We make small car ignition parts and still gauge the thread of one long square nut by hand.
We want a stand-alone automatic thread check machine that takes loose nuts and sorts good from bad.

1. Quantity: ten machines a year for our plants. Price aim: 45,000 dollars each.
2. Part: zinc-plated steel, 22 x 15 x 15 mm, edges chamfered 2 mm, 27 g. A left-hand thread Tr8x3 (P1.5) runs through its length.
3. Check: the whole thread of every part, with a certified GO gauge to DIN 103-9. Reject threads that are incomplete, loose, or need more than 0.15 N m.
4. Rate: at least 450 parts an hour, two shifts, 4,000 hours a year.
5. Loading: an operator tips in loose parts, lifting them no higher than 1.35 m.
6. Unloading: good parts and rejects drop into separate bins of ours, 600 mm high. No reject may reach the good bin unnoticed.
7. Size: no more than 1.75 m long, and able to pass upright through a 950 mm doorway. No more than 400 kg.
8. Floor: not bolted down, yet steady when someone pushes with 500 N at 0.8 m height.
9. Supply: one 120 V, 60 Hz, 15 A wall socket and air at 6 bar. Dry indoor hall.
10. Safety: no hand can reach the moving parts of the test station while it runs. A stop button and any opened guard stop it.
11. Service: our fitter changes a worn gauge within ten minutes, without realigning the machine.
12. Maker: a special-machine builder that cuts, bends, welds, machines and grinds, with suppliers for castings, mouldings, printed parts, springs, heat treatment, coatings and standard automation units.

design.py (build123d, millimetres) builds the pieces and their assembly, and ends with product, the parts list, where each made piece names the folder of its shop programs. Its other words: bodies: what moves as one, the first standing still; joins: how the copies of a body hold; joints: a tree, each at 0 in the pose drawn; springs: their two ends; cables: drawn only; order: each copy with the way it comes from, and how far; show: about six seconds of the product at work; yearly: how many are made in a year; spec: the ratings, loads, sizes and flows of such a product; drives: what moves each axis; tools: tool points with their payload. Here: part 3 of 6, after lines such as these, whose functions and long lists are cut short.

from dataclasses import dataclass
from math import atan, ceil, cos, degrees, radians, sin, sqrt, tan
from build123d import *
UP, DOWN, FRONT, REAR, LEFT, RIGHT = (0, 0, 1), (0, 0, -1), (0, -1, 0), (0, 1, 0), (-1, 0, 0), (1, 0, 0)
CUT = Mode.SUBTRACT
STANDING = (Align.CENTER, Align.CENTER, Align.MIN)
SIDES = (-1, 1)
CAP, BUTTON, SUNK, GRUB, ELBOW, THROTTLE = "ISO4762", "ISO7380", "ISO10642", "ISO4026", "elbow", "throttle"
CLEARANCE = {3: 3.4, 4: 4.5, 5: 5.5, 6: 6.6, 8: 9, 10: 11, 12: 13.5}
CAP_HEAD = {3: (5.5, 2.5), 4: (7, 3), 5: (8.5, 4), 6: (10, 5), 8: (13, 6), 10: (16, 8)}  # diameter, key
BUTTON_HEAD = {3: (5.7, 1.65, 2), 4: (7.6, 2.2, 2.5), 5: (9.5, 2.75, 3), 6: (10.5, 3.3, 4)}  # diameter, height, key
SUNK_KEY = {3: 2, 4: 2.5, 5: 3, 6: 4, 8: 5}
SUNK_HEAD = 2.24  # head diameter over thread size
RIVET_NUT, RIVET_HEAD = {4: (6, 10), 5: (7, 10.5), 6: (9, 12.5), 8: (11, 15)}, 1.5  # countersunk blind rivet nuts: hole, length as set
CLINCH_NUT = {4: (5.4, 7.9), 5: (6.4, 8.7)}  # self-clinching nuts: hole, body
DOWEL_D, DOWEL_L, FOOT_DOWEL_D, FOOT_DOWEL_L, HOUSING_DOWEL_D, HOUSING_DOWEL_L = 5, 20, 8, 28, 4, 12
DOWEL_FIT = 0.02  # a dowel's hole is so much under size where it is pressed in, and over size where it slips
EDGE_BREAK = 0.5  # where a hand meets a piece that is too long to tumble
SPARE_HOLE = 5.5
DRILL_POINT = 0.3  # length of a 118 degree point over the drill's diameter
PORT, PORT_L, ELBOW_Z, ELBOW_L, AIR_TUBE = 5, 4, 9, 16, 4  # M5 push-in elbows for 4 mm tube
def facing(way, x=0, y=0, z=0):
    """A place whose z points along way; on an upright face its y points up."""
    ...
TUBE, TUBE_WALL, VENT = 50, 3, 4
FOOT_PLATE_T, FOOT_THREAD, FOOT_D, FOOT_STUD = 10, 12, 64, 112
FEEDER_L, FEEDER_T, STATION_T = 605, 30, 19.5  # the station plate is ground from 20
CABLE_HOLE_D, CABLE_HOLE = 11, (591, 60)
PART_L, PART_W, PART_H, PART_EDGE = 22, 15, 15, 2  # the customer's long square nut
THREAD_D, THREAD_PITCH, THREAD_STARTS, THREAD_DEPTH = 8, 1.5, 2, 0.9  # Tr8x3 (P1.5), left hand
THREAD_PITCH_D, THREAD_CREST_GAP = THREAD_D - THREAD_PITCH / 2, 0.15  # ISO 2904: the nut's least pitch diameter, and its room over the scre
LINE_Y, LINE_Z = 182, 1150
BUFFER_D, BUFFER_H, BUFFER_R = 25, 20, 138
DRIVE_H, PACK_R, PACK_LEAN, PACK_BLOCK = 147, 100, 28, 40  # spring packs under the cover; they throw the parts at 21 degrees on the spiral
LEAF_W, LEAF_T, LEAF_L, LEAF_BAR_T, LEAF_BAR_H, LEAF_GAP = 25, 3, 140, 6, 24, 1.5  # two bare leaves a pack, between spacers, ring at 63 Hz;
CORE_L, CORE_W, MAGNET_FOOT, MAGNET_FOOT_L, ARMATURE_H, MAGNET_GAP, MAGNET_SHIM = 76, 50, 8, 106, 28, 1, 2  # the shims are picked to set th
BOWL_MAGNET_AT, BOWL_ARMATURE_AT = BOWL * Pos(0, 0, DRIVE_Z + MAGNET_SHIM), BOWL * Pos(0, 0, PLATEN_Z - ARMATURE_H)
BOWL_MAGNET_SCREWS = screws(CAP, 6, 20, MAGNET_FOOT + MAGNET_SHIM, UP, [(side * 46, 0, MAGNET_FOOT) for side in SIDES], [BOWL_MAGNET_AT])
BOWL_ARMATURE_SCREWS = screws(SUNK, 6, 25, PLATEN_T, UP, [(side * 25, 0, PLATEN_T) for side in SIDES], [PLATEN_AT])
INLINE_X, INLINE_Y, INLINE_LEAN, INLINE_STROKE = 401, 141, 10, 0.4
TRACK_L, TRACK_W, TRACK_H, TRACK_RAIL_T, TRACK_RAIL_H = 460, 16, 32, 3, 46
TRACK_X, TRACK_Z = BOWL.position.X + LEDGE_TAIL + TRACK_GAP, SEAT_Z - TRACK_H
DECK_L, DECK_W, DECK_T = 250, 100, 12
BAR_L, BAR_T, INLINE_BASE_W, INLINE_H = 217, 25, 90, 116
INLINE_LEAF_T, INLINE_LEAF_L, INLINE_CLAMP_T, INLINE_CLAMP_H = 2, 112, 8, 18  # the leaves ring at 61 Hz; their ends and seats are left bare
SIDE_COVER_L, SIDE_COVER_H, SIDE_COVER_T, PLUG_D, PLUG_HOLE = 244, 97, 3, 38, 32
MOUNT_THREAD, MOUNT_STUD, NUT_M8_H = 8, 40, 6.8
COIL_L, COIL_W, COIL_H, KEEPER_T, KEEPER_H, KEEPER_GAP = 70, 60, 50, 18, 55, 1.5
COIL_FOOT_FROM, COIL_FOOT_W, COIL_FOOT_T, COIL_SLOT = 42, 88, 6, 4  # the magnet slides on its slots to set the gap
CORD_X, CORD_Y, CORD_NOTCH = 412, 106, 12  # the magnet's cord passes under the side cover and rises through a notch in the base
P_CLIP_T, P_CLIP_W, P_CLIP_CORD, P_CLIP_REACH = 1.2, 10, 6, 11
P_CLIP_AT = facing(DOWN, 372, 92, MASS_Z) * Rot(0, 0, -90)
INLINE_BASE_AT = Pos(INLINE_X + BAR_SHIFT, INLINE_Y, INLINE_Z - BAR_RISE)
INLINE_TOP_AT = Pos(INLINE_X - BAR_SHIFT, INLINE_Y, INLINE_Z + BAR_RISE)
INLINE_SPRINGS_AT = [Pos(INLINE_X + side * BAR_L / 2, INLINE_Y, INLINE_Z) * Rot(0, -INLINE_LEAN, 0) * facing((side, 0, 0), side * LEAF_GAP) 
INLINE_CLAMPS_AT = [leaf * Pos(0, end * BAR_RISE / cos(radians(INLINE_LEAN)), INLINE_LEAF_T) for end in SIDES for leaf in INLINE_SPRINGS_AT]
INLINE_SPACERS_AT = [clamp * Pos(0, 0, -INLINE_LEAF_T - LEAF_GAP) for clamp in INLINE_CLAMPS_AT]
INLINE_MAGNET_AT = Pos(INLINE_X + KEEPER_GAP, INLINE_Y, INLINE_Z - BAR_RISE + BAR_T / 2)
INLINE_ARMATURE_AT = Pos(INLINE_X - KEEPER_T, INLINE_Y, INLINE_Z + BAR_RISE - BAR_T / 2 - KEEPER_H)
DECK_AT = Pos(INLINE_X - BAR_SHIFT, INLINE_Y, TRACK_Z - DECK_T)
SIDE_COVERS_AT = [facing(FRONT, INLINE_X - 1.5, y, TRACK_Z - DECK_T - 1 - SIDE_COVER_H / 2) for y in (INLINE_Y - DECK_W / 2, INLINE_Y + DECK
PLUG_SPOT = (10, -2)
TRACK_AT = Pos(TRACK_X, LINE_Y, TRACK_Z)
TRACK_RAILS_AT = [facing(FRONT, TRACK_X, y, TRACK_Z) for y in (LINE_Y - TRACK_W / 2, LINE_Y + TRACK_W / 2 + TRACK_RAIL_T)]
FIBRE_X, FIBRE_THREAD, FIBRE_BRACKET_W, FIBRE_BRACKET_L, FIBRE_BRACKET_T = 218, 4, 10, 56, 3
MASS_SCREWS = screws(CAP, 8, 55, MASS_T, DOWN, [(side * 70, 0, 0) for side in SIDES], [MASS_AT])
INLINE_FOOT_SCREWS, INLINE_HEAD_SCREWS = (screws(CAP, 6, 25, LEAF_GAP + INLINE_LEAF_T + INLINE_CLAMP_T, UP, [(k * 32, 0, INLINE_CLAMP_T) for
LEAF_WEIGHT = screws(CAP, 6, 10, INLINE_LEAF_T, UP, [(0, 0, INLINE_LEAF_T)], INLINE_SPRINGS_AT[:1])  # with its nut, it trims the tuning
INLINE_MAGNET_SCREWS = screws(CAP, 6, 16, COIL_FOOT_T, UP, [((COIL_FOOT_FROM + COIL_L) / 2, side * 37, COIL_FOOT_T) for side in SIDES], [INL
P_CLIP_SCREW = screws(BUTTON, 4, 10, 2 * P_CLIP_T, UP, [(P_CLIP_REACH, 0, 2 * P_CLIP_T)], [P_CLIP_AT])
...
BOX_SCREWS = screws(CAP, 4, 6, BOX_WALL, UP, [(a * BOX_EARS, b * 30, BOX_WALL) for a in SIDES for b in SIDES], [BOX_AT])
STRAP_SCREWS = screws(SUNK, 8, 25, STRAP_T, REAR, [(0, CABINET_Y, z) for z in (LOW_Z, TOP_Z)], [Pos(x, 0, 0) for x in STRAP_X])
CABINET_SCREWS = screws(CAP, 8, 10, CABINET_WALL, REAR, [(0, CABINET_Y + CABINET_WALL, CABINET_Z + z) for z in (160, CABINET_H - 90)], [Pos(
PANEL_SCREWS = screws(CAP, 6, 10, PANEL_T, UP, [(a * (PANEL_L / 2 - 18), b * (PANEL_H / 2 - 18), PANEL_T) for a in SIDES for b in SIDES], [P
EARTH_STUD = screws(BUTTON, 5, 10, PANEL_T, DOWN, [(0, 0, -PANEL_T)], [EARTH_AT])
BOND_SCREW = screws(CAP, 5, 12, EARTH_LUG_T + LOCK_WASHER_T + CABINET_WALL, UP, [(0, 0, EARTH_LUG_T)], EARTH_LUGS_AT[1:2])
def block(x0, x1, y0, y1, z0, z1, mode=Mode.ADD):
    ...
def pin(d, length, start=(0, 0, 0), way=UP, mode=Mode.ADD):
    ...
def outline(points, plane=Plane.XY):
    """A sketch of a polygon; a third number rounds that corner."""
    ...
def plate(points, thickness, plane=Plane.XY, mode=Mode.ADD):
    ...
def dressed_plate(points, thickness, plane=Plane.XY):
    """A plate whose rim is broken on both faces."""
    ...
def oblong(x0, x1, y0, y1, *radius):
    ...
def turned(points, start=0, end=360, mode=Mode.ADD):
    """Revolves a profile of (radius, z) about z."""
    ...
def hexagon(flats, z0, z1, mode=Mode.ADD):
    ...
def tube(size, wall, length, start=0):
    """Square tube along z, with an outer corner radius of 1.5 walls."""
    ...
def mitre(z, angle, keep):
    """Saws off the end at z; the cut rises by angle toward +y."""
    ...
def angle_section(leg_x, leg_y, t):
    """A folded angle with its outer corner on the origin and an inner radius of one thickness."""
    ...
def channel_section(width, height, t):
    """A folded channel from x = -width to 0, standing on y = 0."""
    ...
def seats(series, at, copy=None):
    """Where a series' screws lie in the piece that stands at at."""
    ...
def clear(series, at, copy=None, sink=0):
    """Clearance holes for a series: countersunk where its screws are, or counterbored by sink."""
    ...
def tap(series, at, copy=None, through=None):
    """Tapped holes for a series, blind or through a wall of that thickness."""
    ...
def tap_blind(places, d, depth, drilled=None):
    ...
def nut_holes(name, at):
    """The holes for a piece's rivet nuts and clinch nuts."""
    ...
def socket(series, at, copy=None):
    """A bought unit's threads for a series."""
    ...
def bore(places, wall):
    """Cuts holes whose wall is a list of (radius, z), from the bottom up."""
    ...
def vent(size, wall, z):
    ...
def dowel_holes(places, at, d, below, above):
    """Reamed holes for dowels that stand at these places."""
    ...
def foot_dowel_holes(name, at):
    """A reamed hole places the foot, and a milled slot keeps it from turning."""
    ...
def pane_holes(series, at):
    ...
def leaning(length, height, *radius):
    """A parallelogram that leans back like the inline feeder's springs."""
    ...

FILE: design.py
def make_inline_base():
    with BuildPart() as part:
        plate(leaning(BAR_L, BAR_T), INLINE_BASE_W, Plane.XZ.offset(-INLINE_BASE_W / 2))
        tap(INLINE_FOOT_SCREWS, INLINE_BASE_AT)
        tap(MASS_SCREWS, INLINE_BASE_AT, through=BAR_T)
        tap(INLINE_MAGNET_SCREWS, INLINE_BASE_AT)
        with BuildSketch():
            with Locations((CORD_X - INLINE_BASE_AT.position.X, CORD_Y - INLINE_Y - CORD_NOTCH)):
                SlotCenterToCenter(2 * CORD_NOTCH, CORD_NOTCH, rotation=90)
        extrude(amount=BAR_T, both=True, mode=CUT)
    return part.part


def make_inline_top_bar():
    with BuildPart() as part:
        plate(leaning(BAR_L, BAR_T), DECK_W, Plane.XZ.offset(-DECK_W / 2))
        for series in (INLINE_HEAD_SCREWS, DECK_SCREWS, FRONT_COVER_SCREWS, REAR_COVER_SCREWS):
            tap(series, INLINE_TOP_AT)
        clear(INLINE_ARMATURE_SCREWS, INLINE_TOP_AT)
    return part.part


def make_inline_spring():
    with BuildPart() as part:
        plate(oblong(-INLINE_BASE_W / 2, INLINE_BASE_W / 2, -INLINE_LEAF_L / 2, INLINE_LEAF_L / 2, 2), INLINE_LEAF_T)
        clear(INLINE_FOOT_SCREWS, INLINE_SPRINGS_AT[0], 0)
        clear(INLINE_HEAD_SCREWS, INLINE_SPRINGS_AT[0], 0)
        clear(LEAF_WEIGHT, INLINE_SPRINGS_AT[0])
    return part.part


def make_inline_spring_bar():
    with BuildPart() as part:
        plate(oblong(-INLINE_BASE_W / 2, INLINE_BASE_W / 2, -INLINE_CLAMP_H / 2, INLINE_CLAMP_H / 2, 2), INLINE_CLAMP_T)
        clear(INLINE_FOOT_SCREWS, INLINE_CLAMPS_AT[0], 0)
    return part.part


def make_inline_spring_spacer():  # keeps the leaf off the seat's edge
    with BuildPart() as part:
        plate(oblong(-INLINE_BASE_W / 2, INLINE_BASE_W / 2, -INLINE_CLAMP_H / 2, INLINE_CLAMP_H / 2, 2), LEAF_GAP)
        clear(INLINE_FOOT_SCREWS, INLINE_SPACERS_AT[0], 0)
    return part.part


def make_inline_deck():
    with BuildPart() as part:
        block(-DECK_L / 2, DECK_L / 2, -DECK_W / 2, DECK_W / 2, 0, DECK_T)
        clear(DECK_SCREWS, DECK_AT)
        clear(TRACK_SCREWS, DECK_AT)
    return part.part


def make_side_cover():
    with BuildPart() as part:
        plate(leaning(SIDE_COVER_L, SIDE_COVER_H, 6), SIDE_COVER_T)
        clear(FRONT_COVER_SCREWS, SIDE_COVERS_AT[0])
        tap(LABEL_SCREWS[0], SIDE_COVERS_AT[0], through=SIDE_COVER_T)
        with Locations(PLUG_SPOT):
            Hole(PLUG_HOLE / 2)
    return part.part


def make_track_floor():
    with BuildPart() as part:
        block(0, TRACK_L, -TRACK_W / 2, TRACK_W / 2, 0, TRACK_H)
        tap(TRACK_SCREWS, TRACK_AT)
        tap(FRONT_RAIL_SCREWS, TRACK_AT, through=TRACK_W)
    return part.part


def make_track_rail():
    with BuildPart() as part:
        dressed_plate(oblong(0, TRACK_L, 0, TRACK_RAIL_H, 1), TRACK_RAIL_T)
        clear(FRONT_RAIL_SCREWS, TRACK_RAILS_AT[0])
        with Locations((FIBRE_X - TRACK_X, LINE_Z - TRACK_Z)):
            Hole(FIBRE_THREAD / 2)
    return part.part


def make_fibre_bracket():
    with BuildPart() as part:
        plate(oblong(-FIBRE_BRACKET_W / 2, FIBRE_BRACKET_W / 2, 6 - FIBRE_BRACKET_L, 6, 2), FIBRE_BRACKET_T)
        with Locations((0, 0), (0, 14 - FIBRE_BRACKET_L)):
            Hole(CLEARANCE[FIBRE_THREAD] / 2)  # for the head, and for the tie that holds its fibre
    return part.part


# ================================================================ End nest
def make_nest_foot():
    with BuildPart() as part:
        plate(oblong(-NEST_FOOT_W / 2, NEST_FOOT_W / 2, 0, NEST_FOOT_L, 2), NEST_FOOT_T)
        clear(NEST_POST_SCREWS, NEST_FOOT_AT)
        clear(NEST_FOOT_SCREWS, NEST_FOOT_AT)
        foot_dowel_holes("Nest foot", NEST_FOOT_AT)
    return part.part


def make_nest_post():  # both ends are milled square in one set-up
    back = NEST_W - NEST_TONGUE_T
    with BuildPart() as part:
        plate([(-POST_TOE, 0), (back, 0), (back, POST_H), (0, POST_H), (0, POST_KNEE, 40), (15 - POST_TOE, POST_TOE_H, 10), (-POST_TOE, POST_TOE_H)], NEST_T)
        tap(NEST_POST_SCREWS, NEST_POST_AT)
        tap(NEST_SCREWS, NEST_POST_AT)
    return part.part


def make_end_nest():
    with BuildPart() as part:
        block(-NEST_T / 2, NEST_BACK, -NEST_W / 2, NEST_W / 2, 0, NEST_H)
        block(-NEST_T / 2, NEST_BACK, -NEST_W / 2, NEST_TONGUE_T - NEST_W / 2, -NEST_TONGUE_H, 0)
        plate(oblong(-NEST_T, PART_L / 2, -TRACK_W / 2, TRACK_W / 2, POCKET_R), POCKET_DEPTH, Plane.XY.offset(NEST_H - POCKET_DEPTH), CUT)
        clear(NEST_SCREWS, NEST_AT)
    return part.part


# ================================================================ Front column, fixture and clamp
def make_column_foot():
    with BuildPart() as part:
        plate(oblong(-COLUMN_FOOT_W / 2, COLUMN_FOOT_W / 2, 0, COLUMN_FOOT_L, 2), FOOT_T)
        clear(COLUMN_SCREWS, COLUMN_FOOT_AT)
        foot_dowel_holes("Column foot", COLUMN_FOOT_AT)
    return part.part


def make_column_tube():
    with BuildPart() as part:
        tube(TUBE, TUBE_WALL, COLUMN_H)
        pin(VENT, TUBE_WALL + 1, (TUBE / 2 + 0.5, 0, COLUMN_H / 2), LEFT, CUT)
    return part.part


def make_column_web():
    with BuildPart() as part:
        plate(oblong(0, WEB_W, 0, COLUMN_H), RIB_T)
    return part.part


def make_column_cross():
    half = [(CROSS_W / 2, 0), (CROSS_W / 2, COLUMN_H - CROSS_CHAMFER), (CROSS_W / 2 - CROSS_CHAMFER, COLUMN_H)]
    with BuildPart() as part:
        plate(half + [(-x, y) for x, y in half[::-1]], RIB_T)
    return part.part


def make_column_cap():
    with BuildPart() as part:
        block(-CAP_W / 2, CAP_W / 2, 0, CAP_L, 0, SLAB_T)
        tap(CLAMP_FRONT_SCREWS, COLUMN_CAP_AT, through=SLAB_T)
        clear(CLAMP_REAR_SCREWS, COLUMN_CAP_AT)
        tap(FIXTURE_SCREWS, COLUMN_CAP_AT, through=SLAB_T)
        with Locations(*[(x, y + LINE_Y - CAP_Y) for x, y in FIXTURE_DOWELS]):
            Hole((DOWEL_D - DOWEL_FIT) / 2)
    return part.part


def make_keeper_block():
    with BuildPart() as part:
        block(-KEEP_W / 2, KEEP_W / 2, -KEEP_L / 2, KEEP_L / 2, 0, KEEP_H)
        clear(KEEP_SCREWS, KEEPS_AT[0], 0)
    return part.part


def make_fixture():
    length, width = PART_L + END_PLAY, PART_W + SIDE_PLAY
    pocket = oblong(-length / 2, length / 2, -width / 2, width / 2, POCKET_R)
    with BuildPart() as part:
        plate(oblong(-FIXTURE_W / 2, FIXTURE_W / 2, -FIXTURE_FRONT, FIXTURE_BACK, 3), FIXTURE_T)
        plate(oblong(-BOSS_L / 2, BOSS_L / 2, -BOSS_W / 2, BOSS_W / 2, 2), FIXTURE_SEAT + POCKET_DEPTH)
        plate(pocket, POCKET_DEPTH, Plane.XY.offset(FIXTURE_SEAT), CUT)
        extrude(outline(pocket, Plane.XY.offset(FIXTURE_SEAT + POCKET_DEPTH - LEAD_IN)), amount=LEAD_IN, taper=-LEAD_IN_ANGLE, mode=CUT)
        block(-BOSS_L, BOSS_L, -THREAD_D / 2 - 0.5, THREAD_D / 2 + 0.5, FIXTURE_SEAT + 3, FIXTURE_SEAT + PART_H, CUT)  # the gauge's way
        clear(FIXTURE_SCREWS, FIXTURE_AT, sink=7)
        with Locations(*FIXTURE_DOWELS):
            Hole((DOWEL_D + DOWEL_FIT) / 2)
    return part.part


def make_clamp_base():
    with BuildPart() as part:
        block(-CAP_W / 2, CAP_W / 2, 0, CLAMP_BASE_L, 0, SLAB_T)
        clear(CLAMP_FRONT_SCREWS, CLAMP_BASE_AT)
        tap(CLAMP_REAR_SCREWS, CLAMP_BASE_AT, through=SLAB_T)
    return part.part


def make_clamp_post():
    with BuildPart() as part:
        tube(CLAMP_POST, TUBE_WALL, RAMP_OVER_POST + CLAMP_POST)
        mitre(RAMP_OVER_POST, -CLAMP_SLOPE, Keep.BOTTOM)
        pin(VENT, TUBE_WALL + 1, (-CLAMP_POST / 2 - 0.5, 0, RAMP_OVER_POST * 0.6), RIGHT, CUT)
    return part.part


def make_clamp_gusset():
    high, low = (RAMP_OVER_POST - (CLAMP_POST / 2 + y) * SLOPE_SIN / SLOPE_COS for y in (0, GUSSET_W))
    with BuildPart() as part:
        plate([(0, 0), (GUSSET_W, 0), (GUSSET_W, low), (0, high)], GUSSET_T)
    return part.part


def make_clamp_ramp():
    with BuildPart() as part:
        plate(oblong(-RAMP_W / 2, RAMP_W / 2, 0, RAMP_TO - RAMP_FROM), SLAB_T)
        tap(CLAMP_GUIDE_SCREWS, RAMP_AT)
        tap(NOSE_BLOCK_SCREWS, RAMP_AT)
    return part.part


def make_nose_block():
    with BuildPart() as part:
        plate(oblong(-RAMP_W / 2, RAMP_W / 2, -RAMP_DROP - SLAB_T, NOSE_BLOCK_TOP, 2), NOSE_BLOCK_T)
        Hole(NOSE_D / 2 + 0.25)
        clear(NOSE_BLOCK_SCREWS, NOSE_BLOCK_AT)
    return part.part


def make_clamp_ram():
    side = RAM_W / 2
    with BuildPart() as part:
        plate([(-side, RAM_FROM), (-JAW_T / 2, RAM_FROM), (-JAW_T / 2, RAM_SHOULDER), (side, RAM_SHOULDER), (side, RAM_TO), (-side, RAM_TO)], RAM_H)
        clear(RAM_SCREWS, RAM_AT)
        tap(JAW_SCREWS, RAM_AT, through=side - JAW_T / 2)
        tap_blind([RAM_AT.inverse() * CLAMP_JOINT_AT], CLAMP_ROD, CLAMP_JOINT[3] + 2)
    return part.part


def make_clamp_jaw():  # its notch takes the part's upper front edge
    x, y = PART_W / 2 * SLOPE_COS + PART_H / 2 * SLOPE_SIN, PART_H / 2 * SLOPE_COS - PART_W / 2 * SLOPE_SIN
    heel = CLAMP_RUNNER_Y + RAM_SHOULDER - CLAMP_TRAVEL
    lip, chin = (x - JAW_LIP * SLOPE_COS, y + JAW_LIP * SLOPE_SIN), (x - JAW_CHIN * SLOPE_SIN, y - JAW_CHIN * SLOPE_COS)
    with BuildPart() as part:
        plate([(heel, -JAW_BELOW, 2), (heel, JAW_ABOVE, 2), (x, JAW_ABOVE), lip, (x, y, POCKET_R), chin, (x + 2, -JAW_BELOW)], JAW_T)
        clear(JAW_SCREWS, JAW_AT)
    return part.part


# ================================================================ Rear column and transfer
def make_mast_foot():
    with BuildPart() as part:
        plate(oblong(-MAST_FOOT_W / 2, MAST_FOOT_W / 2, -MAST_FOOT_FRONT, MAST_FOOT_BACK, 2), FOOT_T)
        clear(MAST_SCREWS, MAST_FOOT_AT)
        foot_dowel_holes("Mast foot", MAST_FOOT_AT)
    return part.part


def make_mast():
    with BuildPart() as part:
        tube(MAST, MAST_WALL, MAST_H)
        pin(VENT, MAST_WALL + 1, (0, MAST / 2 + 0.5, MAST), FRONT, CUT)
    return part.part


def make_mast_cap():
    with BuildPart() as part:
        plate(oblong(-MAST / 2, MAST / 2, -MAST / 2, MAST / 2, 1.5 * MAST_WALL), MAST_CAP_T)
    return part.part


def make_slide_beam():
    with BuildPart() as part:
        block(0, SLIDE_L, -SLIDE_H / 2, SLIDE_H / 2, 0, BEAM_T)
        tap(SLIDE_SCREWS, BEAM_AT, through=BEAM_T)
        tap(BEAM_END_SCREWS, BEAM_AT)
    return part.part


def make_sensor_arm():
    with BuildPart() as part:
        block(0, ARM_L, 0, ARM_H, 0, ARM_T)
        tap(EYE_PLATE_SCREWS, ARM_AT)
        with Locations((24, 16)):
            Hole(SPARE_HOLE / 2)
    return part.part


def make_arm_shelf():
    with BuildPart() as part:
        plate(oblong(0, MAST_X - MAST / 2 - ARM_X, 0, SHELF_D), SHELF_T)
    return part.part

def make_sensor_plate():
    with BuildPart() as part:
        plate(oblong(-EYE_PLATE_W / 2, EYE_PLATE_W / 2, 0, EYE_PLATE_L, 2), EYE_PLATE_T)
        clear(EYE_PLATE_SCREWS, EYE_PLATE_AT)
        clear(EYE_SCREWS, EYE_PLATE_AT)
    return part.part


def make_valve_plate():
    with BuildPart() as part:
        plate(oblong(-VALVE_PLATE_L / 2, VALVE_PLATE_L / 2, -VALVE_PLATE_H / 2, VALVE_PLATE_H / 2, 3), VALVE_PLATE_T)
        tap(ISLAND_SCREWS, VALVE_PLATE_AT, through=VALVE_PLATE_T)
        tap(SENSOR_HUB_SCREWS, VALVE_PLATE_AT, through=VALVE_PLATE_T)
    return part.part


def make_carriage_plate():
    with BuildPart() as part:
        plate(oblong(-CARRIAGE_L / 2, CARRIAGE_L / 2, -CARRIAGE_H / 2, CARRIAGE_H / 2, 2), CARRIAGE_T)
        clear(CARRIAGE_SCREWS, CARRIAGE_AT, sink=6)
        tap(LIFT_SCREWS, CARRIAGE_AT, through=CARRIAGE_T)
        tap(TEE_SCREWS, CARRIAGE_AT, through=CARRIAGE_T)
    return part.part


def make_air_block():  # two passages, open and shut, each of which feeds both grippers
    with BuildPart() as part:
        plate(oblong(-TEE_W / 2, TEE_W / 2, -TEE_H / 2, TEE_H / 2, 2), TEE_T)
        clear(TEE_SCREWS, TEE_AT)
        tap_blind(seats(TEE_INLETS, TEE_AT), PORT, 6, TEE_H - 8)
        for outlets in TEE_OUTLETS:
            tap_blind(seats(outlets, TEE_AT), PORT, 6, TEE_T / 2)
    return part.part


def make_gripper_adapter():
    with BuildPart() as part:
        plate(oblong(-ADAPTER_L / 2, ADAPTER_L / 2, -ADAPTER_W / 2, ADAPTER_W / 2, 3), ADAPTER_T)
        clear(ADAPTER_SCREWS, ADAPTERS_AT[0], 0)
        clear(GRIPPER_SCREWS, ADAPTERS_AT[0], 0, sink=6)
    return part.part


def make_finger():
    pad, tip = PART_W / 2 + GRIP_TRAVEL - GRIP_OPEN - GRIP_JAW_T, GRIP_JAW_H - FINGER_L
    with BuildPart() as part:
        plate([(0, GRIP_JAW_H - 2), (FINGER_T, GRIP_JAW_H - 2), (FINGER_T, -6), (pad + FINGER_T, tip), (pad + 0.6, tip), (pad, tip + 1), (pad, -2), (0, -2, POCKET_R)], FINGER_W)
        clear(FINGER_SCREWS, FINGERS_AT[0], 0)
    return part.part


# ================================================================ Ribbed stand and gauge unit
def make_stand_foot():
    with BuildPart() as part:
        plate(oblong(0, STAND_L, 0, STAND_D, 2), FOOT_T)
        clear(STAND_SCREWS, STAND_FOOT_AT)
        foot_dowel_holes("Stand foot", STAND_FOOT_AT)
    return part.part


def make_stand_wall():
    with BuildPart() as part:
        dressed_plate([(0, 0), (WALL_L, 0), (WALL_L, WALL_H), (NOTCH_L, WALL_H), (NOTCH_L, WALL_H - NOTCH_H, 8), (0, WALL_H - NOTCH_H)], SLAB_T)
        plate(oblong(*RAIL_GROOVE, 4), RAIL_SEAT, Plane(STAND_WALL_AT.inverse() * FEED_GUIDE_AT), CUT)
        with Locations((STOP_X - WALL_X, LINE_Z + 6 - STAND_WALL_AT.position.Z)):
            Hole(CLEARANCE[3] / 2)
        for series in (FEED_GUIDE_SCREWS, HOOD_SCREWS):
            tap(series, STAND_WALL_AT)
        for series in (FEED_BLOCK_SCREWS, POST_FLANGE_SCREWS):
            tap(series, STAND_WALL_AT, through=SLAB_T)
        clear(STOP_SCREWS, STAND_WALL_AT)
    return part.part


def make_short_rib():
    with BuildPart() as part:
        plate(oblong(0, RIB_D, 0, SHORT_RIB_H), RIB_T)
        tap(SHORT_RIB_SCREWS, SHORT_RIB_AT)
    return part.part


def make_tall_rib():
    with BuildPart() as part:
        dressed_plate([(0, 0), (RIB_D, 0), (RIB_D, TALL_RIB_H), (RIB_CHAMFER, TALL_RIB_H), (0, TALL_RIB_H - RIB_CHAMFER)], RIB_T)
        tap(TALL_RIB_SCREWS, TALL_RIB_AT)
    return part.part


def make_stand_shelf():
    with BuildPart() as part:
        plate(oblong(0, TALL_RIB_X - SHORT_RIB_X - RIB_T, 0, STAND_SHELF_D), RIB_T)
    return part.part


def make_chute_tab():
    with BuildPart() as part:
        plate(oblong(0, TAB_L, 0, TAB_H, 2), TAB_T)
        clear(TAB_SCREW, TAB_AT)
    return part.part


def make_saddle():
    with BuildPart() as part:
        plate([(0, HOUSING_H / 2, 2), (0, -SADDLE_BELOW, 2), (SADDLE_TAB_X, -SADDLE_BELOW, 5), (SADDLE_TAB_X, -SADDLE_TAB_BELOW, 2), (HOUSING_L, -SADDLE_TAB_BELOW, 2), (HOUSING_L, HOUSING_H / 2, 2)], SADDLE_T)
        block(0, HOUSING_L, -RUNNER_W / 2 - SEAT_PLAY, RUNNER_W / 2, SADDLE_T - RUNNER_SEAT, SADDLE_T, CUT)
        dowel_holes(HOUSING_DOWELS_AT, SADDLE_AT, HOUSING_DOWEL_D - DOWEL_FIT, 1, SADDLE_T + 1)
        clear(SADDLE_SCREWS, SADDLE_AT, sink=SADDLE_SINK + 0.5)
        clear(READER_SCREWS, SADDLE_AT)
        tap(HOUSING_SCREWS, SADDLE_AT, through=SADDLE_T)
        tap(LUG_SCREWS, SADDLE_AT, through=SADDLE_T)
    return part.part


def make_spindle_housing():
    room, pilot = STACK_L + SHOULDER_L, HOUSING_L - MOTOR_PILOT_H - 0.5
    with BuildPart() as part:
        block(-HOUSING_W / 2, HOUSING_W / 2, -HOUSING_H / 2, HOUSING_H / 2, NIP, HOUSING_L)
        bore([Location()], [(BEARING_D / 2 + 0.5, NIP), (BEARING_D / 2, NIP + 0.5), (BEARING_D / 2, STACK_L), (SHOULDER_D / 2, STACK_L), (SHOULDER_D / 2, room), (COUPLING_ROOM / 2, room),
                            (COUPLING_ROOM / 2, pilot), (MOTOR_PILOT / 2 + 0.01, pilot), (MOTOR_PILOT / 2 + 0.01, HOUSING_L - 0.5), (MOTOR_PILOT / 2 + 0.51, HOUSING_L)])
        pin(KEY_HOLE, HOUSING_W / 2, (0, 0, COUPLING_Z + 5), RIGHT, CUT)  # the key's way to the coupling
        clear(HOUSING_SCREWS, HEAD)
        r, depth = (HOUSING_DOWEL_D + DOWEL_FIT) / 2, HOUSING_DOWEL_L / 2 + 2
        bore([HEAD.inverse() * place for place in HOUSING_DOWELS_AT], [(0, -depth - DRILL_POINT * 2 * r), (r, -depth), (r, 1)])
        tap(END_CAP_SCREWS, HEAD)
        tap(MOTOR_SCREWS, HEAD)
        tap(VISOR_SCREWS, HEAD)
    return part.part


def make_bearing_cap():  # clamps the outer rings and keeps chips out
    with BuildPart() as part:
        plate(oblong(-HOUSING_W / 2 + 1, HOUSING_W / 2 - 1, -HOUSING_W / 2 + 1, HOUSING_W / 2 - 1, 3), END_CAP_T, Plane.XY.offset(-END_CAP_T))
        Hole(SPINDLE_NOSE_D / 2 + 0.5)
        clear(END_CAP_SCREWS, HEAD)
    return part.part


def make_spindle():
    nose, tail, seat = -COLLAR_L - SPINDLE_NOSE_L, STACK_L + SPINDLE_THREAD_L, BEARING_BORE / 2
    with BuildPart() as part:
        turned([(0, nose), (SPINDLE_NOSE_D / 2 - 0.5, nose), (SPINDLE_NOSE_D / 2, nose + 0.5), (SPINDLE_NOSE_D / 2, -COLLAR_L), (INNER_SPACER_D / 2, -COLLAR_L), (INNER_SPACER_D / 2, 0), (seat, 0),
                (seat, tail - 1), (TAIL_D / 2, tail), (TAIL_D / 2, tail + TAIL_L - 0.5), (TAIL_D / 2 - 0.5, tail + TAIL_L), (0, tail + TAIL_L)])
        bore([facing(DOWN, 0, 0, nose)], [(0, -SOCKET_L - 1 - DRILL_POINT * CHUCK_SHANK), (CHUCK_SHANK / 2 + 0.01, -SOCKET_L - 1), (CHUCK_SHANK / 2 + 0.01, -0.5), (CHUCK_SHANK / 2 + 0.51, 0)])
        tap(CHUCK_SCREWS, HEAD, through=SPINDLE_NOSE_D / 2 - 1)
    return part.part


def make_inner_spacer():
    with BuildPart() as part:
        turned(oblong(BEARING_BORE / 2 + 0.1, INNER_SPACER_D / 2, 0, SPACER_L - PRELOAD))
    return part.part


def make_outer_spacer():
    with BuildPart() as part:
        turned(oblong(SHOULDER_D / 2, BEARING_D / 2 - 0.1, 0, SPACER_L))
    return part.part


def make_feed_block():
    with BuildPart() as part:
        block(WALL_Y - LINE_Y, FEED_BLOCK_BACK, -FEED_BLOCK_H / 2, FEED_BLOCK_H / 2, 0, FEED_BLOCK_T)
        Hole(FEED_NOSE / 2)
        clear(FEED_BLOCK_SCREWS, FEED_CYLINDER_AT)
    return part.part


def make_feed_lug():
    with BuildPart() as part:
        block(-HOUSING_W / 2, 10, -FEED_BLOCK_H / 2, FEED_BLOCK_H / 2, 0, FEED_BLOCK_T)
        Hole(FEED_ROD / 2)
        clear(LUG_SCREWS, LUG_AT)
    return part.part


def make_stop_block():  # carries the bolt that sets the gauge's rest
    foot = -STOP_DROP - STOP_LUG_H / 2
    with BuildPart() as part:
        block(-STOP_W / 2, STOP_W / 2, foot, STOP_H / 2, 0, STOP_T)
        block(-STOP_W / 2, STOP_W / 2, foot, foot + STOP_LUG_H, 0, STOP_LUG_T)
        tap(STOP_SCREWS, STOP_AT, through=STOP_T)
        pin(STOP_BOLT, STOP_W, (-STOP_W / 2, -STOP_DROP, STOP_RISE), RIGHT, CUT)
    return part.part


def make_gauge_hood():
    with BuildPart() as part:
        plate(angle_section(-HOOD_D, -HOOD_H, HOOD_T), WALL_L - NOTCH_L)
        clear(HOOD_SCREWS, HOOD_AT)
    return part.part


def make_motor_visor():
    with BuildPart() as part:
        plate(angle_section(VISOR_D, -VISOR_H, VISOR_T), VISOR_TO - VISOR_FROM, Plane.XY.offset(VISOR_FROM))
        block(0, 3 * VISOR_T, -VISOR_H, 0, VISOR_FROM, HOUSING_L + 2, CUT)
        clear(VISOR_SCREWS, VISOR_AT)
    return part.part


# ================================================================ Chutes and gate
def trough(length, dressed):
    """A chute's channel along x: as folded, or dressed along both rims and round the outlet."""
    with BuildPart() as blank:
        plate(channel_section(CHUTE_W, CHUTE_H, CHUTE_T), length, Plane.YZ)
        if dressed:
            chamfer(blank.edges().filter_by(Axis.X).group_by(Axis.Z)[-1] + blank.edges().group_by(Axis.X)[-1], EDGE_BREAK)
    add(blank.part)


def make_main_chute(dressed=True):  # the chutes are painted outside only; the parts slide on bare stainless steel
    rise = CHUTE_H - CHUTE_BEND
    with BuildPart() as part:
        trough(CHUTE_L, dressed)
        plate([(0, CHUTE_BEND), (0, CHUTE_H), (-rise * CHUTE_TAN, CHUTE_H)], CHUTE_T, Plane.XZ.offset(CHUTE_W - CHUTE_T))
        plate([(0, 0), (INLET_L, 0), (INLET_L, INLET_H), (INLET_L + (CHUTE_H - INLET_H) / CHUTE_TAN, CHUTE_H), (0, CHUTE_H)], CHUTE_BEND, Plane.XZ, CUT)  # the upper chute's inlet
        block(FORK_X, FORK_X + FORK_L, -CHUTE_BEND, 0, 0, CHUTE_H, CUT)
        clear(SHORT_RIB_SCREWS, CHUTE)
        clear(TALL_RIB_SCREWS, CHUTE)
        nut_holes("Main chute", CHUTE)
    return part.part


def make_branch_chute(dressed=True):
    slant = 1 / tan(radians(FORK_ANGLE))
    inner, tip = CHUTE_BEND - CHUTE_W, CHUTE_W * slant
    with BuildPart() as part:
        trough(BRANCH_L, dressed)
        plate([(0, -CHUTE_BEND), ((CHUTE_W - 2 * CHUTE_BEND) * slant - 0.9, inner), (tip, inner), (tip, -CHUTE_W), (0, -CHUTE_W)], CHUTE_H, mode=CUT)
        nut_holes("Branch chute", BRANCH)
        bore([BRANCH.inverse() * REJECT_SENSOR_AT], [(CLEARANCE[REJECT_SENSOR_D] / 2, -CHUTE_T - 0.5), (CLEARANCE[REJECT_SENSOR_D] / 2, 0.5)])
    return part.part


def make_upper_chute():
    def at(y, z):
        spot = (DROP.inverse() * Pos(0, y, z)).position
        return spot.X, spot.Z

    rise, front, (low, high) = DROP_H - CHUTE_BEND, RIB_Y - CHUTE_W, DROP_CHEEK
    ridge = at(front, high)
    with BuildPart() as part:
        plate(channel_section(DROP_W, DROP_H, CHUTE_T), DROP_L, Plane.YZ)
        plate([(0, CHUTE_BEND), (rise / CHUTE_TAN, DROP_H), (0, DROP_H)], DROP_W, Plane.XZ, CUT)  # a level mouth under the gripper
        plate([(DROP_L, CHUTE_BEND), (DROP_L, DROP_H), (DROP_L - rise * CHUTE_TAN, DROP_H)], CHUTE_T, Plane.XZ, CUT)
        plate([(DROP_L, at(RIB_Y, low)[1] + 2), at(front, low), ridge, (ridge[0] - (ridge[1] - DROP_H) / CHUTE_TAN, DROP_H), (DROP_L - DROP_H, DROP_H / 2)], CHUTE_T, Plane.XZ.offset(DROP_W - CHUTE_T))  # closes the main chute's head
        nut_holes("Upper chute", DROP)
    return part.part


def make_chute_lid():
    width = CHUTE_W + LID_T
    with BuildPart() as part:
        plate(angle_section(width, -LID_LIP, LID_T), LID_TO - LID_FROM, Plane.YZ.offset(LID_FROM))
        plate([(FORK_X, width), (LID_TO, width), (LID_TO, width + 10), (FORK_X + 80, width + 46)], LID_T, Plane.XY.offset(-LID_T))
        clear(LID_SCREWS, LID_AT)
    return part.part


def make_gate_plate():
    half = [(GATE_PLATE_L / 2, 0), (GATE_PLATE_L / 2, GATE_PLATE_H, 3), (ROTARY_W / 2 + 1, GATE_PLATE_H, 3), (ROTARY_W / 2 + 1, ROTARY_Z + ROTARY_H - CHUTE_H, 3)]
    with BuildPart() as part:
        plate(half + [(-x, *rest) for x, *rest in half[::-1]], GATE_PLATE_T)
        clear(ROTARY_SCREWS, GATE_PLATE_AT)
    return part.part


def make_flap():  # the parts slide along its face z = 0
    with BuildPart() as part:
        plate([(-FLAP_L, 0), (FLAP_TAIL, 0, 2), (FLAP_TAIL, HUB_RISE), (-FLAP_HUB_D / 2, HUB_RISE), (-FLAP_HUB_D / 2, FLAP_H), (-FLAP_L, FLAP_H, 3)], FLAP_T)
        split(bisect_by=Plane((-FLAP_L, 0, FLAP_EDGE), z_dir=(-sin(radians(FLAP_BEVEL)), 0, cos(radians(FLAP_BEVEL)))), keep=Keep.BOTTOM)
    return part.part


def make_flap_hub():
    depth = GATE_SHAFT_IN + 2
    with BuildPart() as part:
        turned([(0, 0), (FLAP_HUB_D / 2, 0), (FLAP_HUB_D / 2, FLAP_HUB_L), (0, FLAP_HUB_L)])
        bore([Pos(0, 0, FLAP_HUB_L)], [(0, -depth - DRILL_POINT * GATE_SHAFT), (GATE_SHAFT / 2 + 0.015, -depth), (GATE_SHAFT / 2 + 0.015, -0.5), (GATE_SHAFT / 2 + 0.515, 0)])
        tap(FLAP_SCREW, FLAP_HUB_AT, through=FLAP_HUB_D / 2 - 1)
    return part.part


def make_curtain_bail():
    with BuildPart() as part:
        plate(channel_section(CHUTE_W + 2 * CHUTE_T, BAIL_BACK + BAIL_OUT, CHUTE_T), BAIL_H, Plane((BAIL_OUT, CHUTE_W / 2 + CHUTE_T, -BAIL_H / 2), x_dir=REAR, z_dir=UP))
        for series in BAIL_SCREWS:
            clear(series, OUTLETS[0], 0)
        clear(CURTAIN_SCREWS, OUTLETS[0], 0)
    return part.part


def make_curtain():
    with BuildPart() as part:
        plate(oblong(-CURTAIN_W / 2, CURTAIN_W / 2, -CURTAIN_H, 0, 2), CURTAIN_T)
        clear(CURTAIN_SCREWS, CURTAINS_AT[0], 0)
    return part.part


# ================================================================ Guard
def guard_post(name, at, *spare):
    """spare: the way that each unused hole looks, and its height."""
    tube(POST, POST_WALL, GUARD_TOP - PLUG_T - at.position.Z)
    nut_holes(name, at)
    for way, z in spare:
        pin(SPARE_HOLE, POST, (0, 0, z - at.position.Z), way, CUT)


def make_lock_post():
    with BuildPart() as part:
        guard_post("Lock post", LOCK_POST_AT)
    return part.part


def make_hinge_post():
    with BuildPart() as part:
        guard_post("Hinge post", HINGE_POST_AT)
    return part.part


def make_hung_post():
    with BuildPart() as part:
        guard_post("Hung post", HUNG_POST_AT, (FRONT, 1405), (RIGHT, 1405))
    return part.part


def make_rear_post():
    with BuildPart() as part:
        guard_post("Rear post", REAR_POST_AT, (RIGHT, 890), (RIGHT, 1168), (RIGHT, 1405))
    return part.part


def make_post_foot():
    with BuildPart() as part:
        plate(oblong(-POST_FOOT_L / 2, POST_FOOT_L / 2, -POST / 2, POST_FOOT_W - POST / 2, 2), POST_FOOT_T)
        clear(POST_FOOT_SCREWS, POST_FEET_AT[0], 0)
    return part.part


def make_post_arm():
    with BuildPart() as part:
        tube(POST, POST_WALL, WALL_Y - SLAB_T - POST_FOOT_T - POST)
        vent(POST, POST_WALL, 2 * POST)
    return part.part


def make_post_flange():
    with BuildPart() as part:
        plate(oblong(-POST_FLANGE_L / 2, POST_FLANGE_L / 2, -POST_FLANGE_H / 2, POST_FLANGE_H / 2, 2), POST_FOOT_T)
        clear(POST_FLANGE_SCREWS, POST_FLANGE_AT)
    return part.part


def make_front_pane():
    notch = [(x - GUARD_X, z - PANE_Z, 5) for x, z in CHUTE_NOTCH]
    with BuildPart() as part:
        plate([(0, 0, 3), (SKIRT_FROM, 0, 3), (SKIRT_FROM, -SKIRT_H, 3), (GUARD_L, -SKIRT_H, 3), *notch, (GUARD_L, GUARD_TOP - PANE_Z, 3), (0, GUARD_TOP - PANE_Z, 3)], PANE_T)
        plate([(x - GUARD_X, z - PANE_Z, 5) for x, z in CYLINDER_WINDOW], PANE_T, mode=CUT)
        pane_holes(FRONT_PANE_SCREWS, FRONT_PANE_AT)
    return part.part


def make_left_pane():
    top = DOOR_Z - DOOR_GAP - PANE_Z
    with BuildPart() as part:
        plate([(0, 0, 3), *[(y, z - PANE_Z, 4) for y, z in FEEDER_NOTCH], (GUARD_D, 0, 3), (GUARD_D, top, 3), (0, top, 3)], PANE_T)
        pane_holes(LEFT_PANE_SCREWS, LEFT_PANE_AT)
    return part.part


def make_right_pane():
    with BuildPart() as part:
        plate(oblong(0, GUARD_D, 0, GUARD_TOP - RIGHT_PANE_Z, 3), PANE_T)
        pane_holes(RIGHT_PANE_SCREWS, RIGHT_PANE_AT)
    return part.part


def make_rear_pane():
    with BuildPart() as part:
        plate(oblong(0, GUARD_L, 0, GUARD_TOP - REAR_PANE_Z, 3), PANE_T)
        pane_holes(REAR_PANE_SCREWS, REAR_PANE_AT)
        bore([REAR_PANE_AT.inverse() * place for place in RELEASES_AT], [(RELEASE_HOLE / 2, 0), (RELEASE_HOLE / 2, 3 * PANE_T)])
    return part.part


def make_top_pane():  # stops 1 mm short of the door
    with BuildPart() as part:
        plate(oblong(1, GUARD_L, 0, GUARD_D, 3), PANE_T)
        pane_holes(TOP_PANE_SCREWS, TOP_PANE_AT)
    return part.part


def make_side_pane():  # its flange reaches under the right pane; spindle and feed cylinder pass through its slots
    top, front, rear, flange = SIDE_PANE_AT.position.Z, WALL_Y + 1, GUARD_D - 1, GUARD_END - SIDE_PANE_X - 1
    with BuildPart() as part:
        plate(angle_section(SIDE_PANE_Z - top, flange, PANE_T), rear - front, Plane.YZ.offset(front))
        block(front, HOOD_AT.position.Y + 3, -2 * PANE_T - 2, 0, 0, flange, CUT)
        block(GUARD_D - POST - 2, rear, -2 * PANE_T, 0, PANE_T + GUARD_BLOCK_L - 2, flange, CUT)
        for z, width in ((LINE_Z, SPINDLE_NOSE_D + 4), (LINE_Z - FEED_DROP, FEED_CAP_D + 1)):
            block(front, LINE_Y, z - top - width / 2, z - top + width / 2, 0, PANE_T, CUT)
            pin(width, PANE_T, (LINE_Y, z - top, 0), UP, CUT)
        pin(TUBE_HOLE_D, PANE_T, (TUBE_HOLE[0], TUBE_HOLE[1] - top, 0), UP, CUT)
        pane_holes(SIDE_PANE_SCREWS, SIDE_PANE_AT)
    return part.part


def make_guard_block():
    with BuildPart() as part:
        Box(POST, GUARD_BLOCK_H, GUARD_BLOCK_L, align=STANDING)
        tap(SIDE_PANE_SCREWS, GUARD_BLOCKS_AT[0], 0)
    return part.part


def make_door():
    with BuildPart() as part:
        plate(oblong(0, HINGE_Y - DOOR_GAP / 2, 0, GUARD_TOP - DOOR_Z, 3), PANE_T)
        for series in (HINGE_DOOR_SCREWS, KNOB_SCREW, KEY_SCREWS):
            clear(series, DOOR_AT)
    return part.part


def make_hinge_strip():
    with BuildPart() as part:
        dressed_plate(oblong(0, POST - DOOR_GAP / 2, 0, GUARD_TOP - DOOR_Z, 3), PANE_T)
        clear(HINGE_POST_SCREWS, HINGE_STRIP_AT)
    return part.part


def make_interlock_plate():
    with BuildPart() as part:
        plate(oblong(0, LOCK_PLATE_L, 0, LOCK_PLATE_H, 2), LOCK_PLATE_T)
        clear(LOCK_PLATE_SCREWS, LOCK_PLATE_AT)
        tap(LOCK_SCREWS, LOCK_PLATE_AT, through=LOCK_PLATE_T)
    return part.part

# ================================================================ Controls
def make_box_bracket():
    with BuildPart() as part:
        plate(angle_section(-BRACKET_OUT, -BRACKET_DOWN, BRACKET_T), BRACKET_W)
        clear(BRACKET_PLATE_SCREWS, BRACKETS_AT[0])
        clear(BRACKET_RAIL_SCREWS, BRACKETS_AT[0])
        tap(BOX_SCREWS, BRACKETS_AT[0], through=BRACKET_T)
    return part.part


def make_cabinet_strap():
    with BuildPart() as part:
        block(-STRAP_W / 2, STRAP_W / 2, 0, CABINET_Z + CABINET_H - STRAP_Z, 0, STRAP_T)
        clear(STRAP_SCREWS, STRAPS_AT[0], 0)
        tap(CABINET_SCREWS, STRAPS_AT[0], 0, through=STRAP_T)
        tap(BOND_SCREW, STRAPS_AT[1], through=STRAP_T)
        with Locations((0, 15)):
            Hole(CLEARANCE[10] / 2)
    return part.part


def make_mounting_panel():
    with BuildPart() as part:
        plate(oblong(-PANEL_L / 2, PANEL_L / 2, -PANEL_H / 2, PANEL_H / 2, 8), PANEL_T)
        with Locations(*seats(PANEL_SCREWS, PANEL_AT)):
            Hole(PANEL_HOLE / 2)
        clear(EARTH_STUD, PANEL_AT)
        nut_holes("Mounting panel", PANEL_AT)
    return part.part


# ================================================================ Bought: fasteners and fittings
def make_screw(standard, d, length):
    if standard in (ELBOW, THROTTLE):
        return make_elbow(standard == THROTTLE)
    shank = [(0, -length), (d / 2 - 0.4, -length), (d / 2, 0.4 - length)]
    with BuildPart() as part:
        if standard == CAP:
            head, key = CAP_HEAD[d]
            turned([*shank, (d / 2, 0), (head / 2, 0), (head / 2, 0.9 * d), (0.45 * head, d), (0, d)])
            hexagon(key, 0.45 * d, d, CUT)
        elif standard == BUTTON:
            head, height, key = BUTTON_HEAD[d]
            turned([*shank, (d / 2, 0), (head / 2, 0), (head / 2, 0.15 * height), (0.38 * head, height, 0.4 * d), (0, height)])
            hexagon(key, 0.3 * height, height, CUT)
        elif standard == SUNK:
            turned([*shank, (d / 2, d / 2 - SUNK_HEAD * d / 2), (SUNK_HEAD * d / 2, 0), (0, 0)])
            hexagon(SUNK_KEY[d], -0.4 * d, 0, CUT)
        else:
            turned([*shank, (d / 2, 0), (0, 0)])
            hexagon(d / 2, -d / 2, 0, CUT)
    return part.part


def make_elbow(throttle):
    with BuildPart() as part:
        pin(PORT, PORT_L, way=DOWN)
        hexagon(8, 0, 3.5)
        pin(9.5, ELBOW_Z + 2, (0, 0, 3.5))
        pin(9, ELBOW_L, (0, 0, ELBOW_Z), RIGHT)
        if throttle:
            pin(3, 18)
            pin(7, 4, (0, 0, 18))
        pin(AIR_TUBE + 0.1, ELBOW_L - 2, (ELBOW_L, 0, ELBOW_Z), LEFT, CUT)
        pin(2, ELBOW_Z + PORT_L, (0, 0, -PORT_L), UP, CUT)
        pin(2, 3, (0, 0, ELBOW_Z - 0.5), RIGHT, CUT)
    return part.part


def make_nut(d, flats, height):
    with BuildPart() as part:
        hexagon(flats, 0, height)
        Hole(d / 2)
    return part.part


def make_rivet_nut(d):  # as set, with its collar behind a 3 mm wall
    r, length = RIVET_NUT[d][0] / 2, RIVET_NUT[d][1]
    with BuildPart() as part:
        turned([(0.6 * d, 0), (r + RIVET_HEAD, 0), (r, -RIVET_HEAD), (r, -TUBE_WALL), (1.35 * r, -TUBE_WALL), (1.35 * r, -TUBE_WALL - 1.5), (r, -TUBE_WALL - 1.5),
                (r, -length), (d / 2, -length), (d / 2, d - length), (0.6 * d, d - length)])
    return part.part


def make_clinch_nut(d):
    shank, body = CLINCH_NUT[d]
    with BuildPart() as part:
        turned([(d / 2, -0.9), (shank / 2, -0.9), (shank / 2, 0), (body / 2, 0), (body / 2, 2), (d / 2, 2)])
    return part.part


def make_cable_bush():
    r = CABLE_HOLE_D / 2 + 0.02
    with BuildPart() as part:
        turned([(4, -FEEDER_T), (r, -FEEDER_T), (r, 0), (7.5, 0), (7.5, 2), (4, 2, 1.5)])
    return part.part


def make_ring(inside, outside, height):
    with BuildPart() as part:
        turned(oblong(inside / 2, outside / 2, 0, height))
    return part.part


def make_dowel(d, length):
    with BuildPart() as part:
        Cylinder(d / 2, length, align=STANDING)
        chamfer(part.edges().filter_by(GeomType.CIRCLE), d / 10)
    return part.part


def make_floating_joint(thread_d, d, length, stud):
    with BuildPart() as part:
        pin(thread_d, stud, way=DOWN)
        hexagon(0.8 * d, 0, length)
        pin(d, length / 2, (0, 0, length / 4))
        pin(thread_d, length / 2, (0, 0, length), DOWN, CUT)
    return part.part


def make_p_clip():
    r = P_CLIP_CORD / 2 + P_CLIP_T
    with BuildPart() as part:
        pin(2 * r, P_CLIP_W, (0, -P_CLIP_W / 2, r), REAR)
        block(0, P_CLIP_REACH + P_CLIP_W / 2, -P_CLIP_W / 2, P_CLIP_W / 2, 0, 2 * P_CLIP_T)
        pin(P_CLIP_CORD, P_CLIP_W, (0, -P_CLIP_W / 2, r), REAR, CUT)
        clear(P_CLIP_SCREW, P_CLIP_AT)
    return part.part


def make_tie_mount():
    with BuildPart() as part:
        plate(oblong(-6.5, 6.5, -6.5, 6.5, 1.5), 1.5)
        block(-3, 3, -4, 4, 0, 4)
        block(-3, 3, -2, 2, 1.5, 3, CUT)
    return part.part


def make_gland():
    with BuildPart() as part:
        turned([(0, -8), (GLAND_D / 2, -8), (GLAND_D / 2, 1), (7.6, 1), (7.6, 5.5), (10.6, 5.5), (10.6, 19), (7.6, 25), (0, 25)])
        hexagon(19, 0, 3.5)
        Hole(4.5)
    return part.part


def make_levelling_foot():
    with BuildPart() as part:
        turned([(0, 0), (FOOT_D / 2, 0), (FOOT_D / 2, 5), (12, 17), (FOOT_THREAD / 2, 19), (FOOT_THREAD / 2, FOOT_STUD), (0, FOOT_STUD)])
        hexagon(18, 19, 29)
    return part.part


def make_post_plug():
    inside = POST / 2 - POST_WALL + 0.02
    with BuildPart() as part:
        plate(oblong(-POST / 2, POST / 2, -POST / 2, POST / 2, 1.5 * POST_WALL), PLUG_T)
        plate(oblong(-inside, inside, -inside, inside, 0.5 * POST_WALL + 0.02), 12, Plane.XY.offset(-12))
    return part.part


# ================================================================ Bought: feeder parts
def make_bowl_buffer():
    with BuildPart() as part:
        Cylinder(BUFFER_D / 2, BUFFER_H, align=STANDING)
        pin(6, BUFFER_H + 10, (0, 0, 8))
        pin(6, 6, mode=CUT)
    return part.part


def make_inline_mount():
    with BuildPart() as part:
        pin(BUFFER_D, BUFFER_H, way=DOWN)
        pin(MOUNT_THREAD, BUFFER_H + MOUNT_STUD + 12, (0, 0, 12), DOWN)
    return part.part


def make_bowl_magnet():
    top = DRIVE_H - MAGNET_SHIM - ARMATURE_H - MAGNET_GAP
    with BuildPart() as part:
        plate(oblong(-MAGNET_FOOT_L / 2, MAGNET_FOOT_L / 2, -CORE_W / 2, CORE_W / 2, 4), MAGNET_FOOT)
        block(-CORE_L / 2, CORE_L / 2, -CORE_W / 2, CORE_W / 2, 0, top)
        plate(oblong(-26, 26, -38, 38, 8), 50, Plane.XY.offset(top - 56))  # potted coil
        clear(BOWL_MAGNET_SCREWS, BOWL_MAGNET_AT)
    return part.part


def make_magnet_shim():
    with BuildPart() as part:
        plate(oblong(-CORE_W / 2, CORE_W / 2, -CORE_W / 2, CORE_W / 2, 3), MAGNET_SHIM)
        plate(oblong(-10, CORE_W, -4.5, 4.5, 4), MAGNET_SHIM, mode=CUT)
    return part.part


def make_bowl_armature():
    with BuildPart() as part:
        Box(CORE_L, CORE_W, ARMATURE_H, align=STANDING)
        socket(BOWL_ARMATURE_SCREWS, BOWL_ARMATURE_AT)
    return part.part


def make_inline_magnet():
    with BuildPart() as part:
        block(0, COIL_L, -COIL_W / 2, COIL_W / 2, 0, COIL_H)
        plate(oblong(4, 40, -COIL_W / 2 - 10, COIL_W / 2 + 10, 5), COIL_H - 10, Plane.XY.offset(16))  # potted coil
        block(COIL_FOOT_FROM, COIL_L, -COIL_FOOT_W / 2, COIL_FOOT_W / 2, 0, COIL_FOOT_T)
        with BuildSketch(*seats(INLINE_MAGNET_SCREWS, INLINE_MAGNET_AT)):
            SlotCenterToCenter(COIL_SLOT, CLEARANCE[6])
        extrude(amount=-COIL_FOOT_T, mode=CUT)
    return part.part


def make_inline_armature():
    with BuildPart() as part:
        block(0, KEEPER_T, -COIL_W / 2, COIL_W / 2, 0, KEEPER_H)
        socket(INLINE_ARMATURE_SCREWS, INLINE_ARMATURE_AT)
    return part.part


def make_cover_plug():
    stem = PLUG_HOLE / 2 - 0.15
    with BuildPart() as part:
        turned([(0, 0), (stem - 1, 0), (stem - 1, -7), (stem - 0.4, -7), (stem + 0.6, -SIDE_COVER_T - 0.1), (stem, -SIDE_COVER_T - 0.1), (stem, 0), (PLUG_D / 2, 0), (PLUG_D / 2 - 1, 3), (0, 4)])
        with Locations((0, 0, -7)):
            with PolarLocations(stem, 8):
                Box(4, 3, 7, align=STANDING, mode=CUT)  # leaves eight barbed legs
        block(-1.2, 1.2, -PLUG_D / 2, PLUG_D / 2, 1.5, 5, CUT)
    return part.part


def make_fibre_head():
    with BuildPart() as part:
        pin(FIBRE_THREAD, FIBRE_BRACKET_T + TRACK_RAIL_T, way=DOWN)
        hexagon(7, 0, 7)
    return part.part


def make_ignition_nut():
    with BuildPart() as part:
        Box(PART_L, PART_W, PART_H)
        chamfer(part.edges(), PART_EDGE)
        pin(THREAD_D + 2 * THREAD_CREST_GAP, PART_L, (-PART_L / 2, 0, 0), RIGHT, CUT)
    return part.part


# ================================================================ Bought: slides, cylinders, grippers and the servo
def make_guide():
    with BuildPart() as part:
        Box(GUIDE_L, GUIDE_W, GUIDE_RAIL_H, align=STANDING)
        for side in SIDES:
            block(-GUIDE_L / 2, GUIDE_L / 2, side * 5, side * GUIDE_W, 4, 6.5, CUT)
        clear(CLAMP_GUIDE_SCREWS, CLAMP_GUIDE_AT, sink=5)
    return part.part


def make_runner():
    with BuildPart() as part:
        block(-RUNNER_L / 2, RUNNER_L / 2, -RUNNER_W / 2, RUNNER_W / 2, 3, GUIDE_TOP)
        block(-RUNNER_L, RUNNER_L, -GUIDE_W / 2 - 0.05, GUIDE_W / 2 + 0.05, 0, GUIDE_RAIL_H + 0.05, CUT)
        for side in SIDES:
            block(-RUNNER_L / 2, RUNNER_L / 2, side * 5.05, side * 7, 4.05, 6.45)
        socket(SADDLE_SCREWS, FEED_RUNNER_AT)
    return part.part
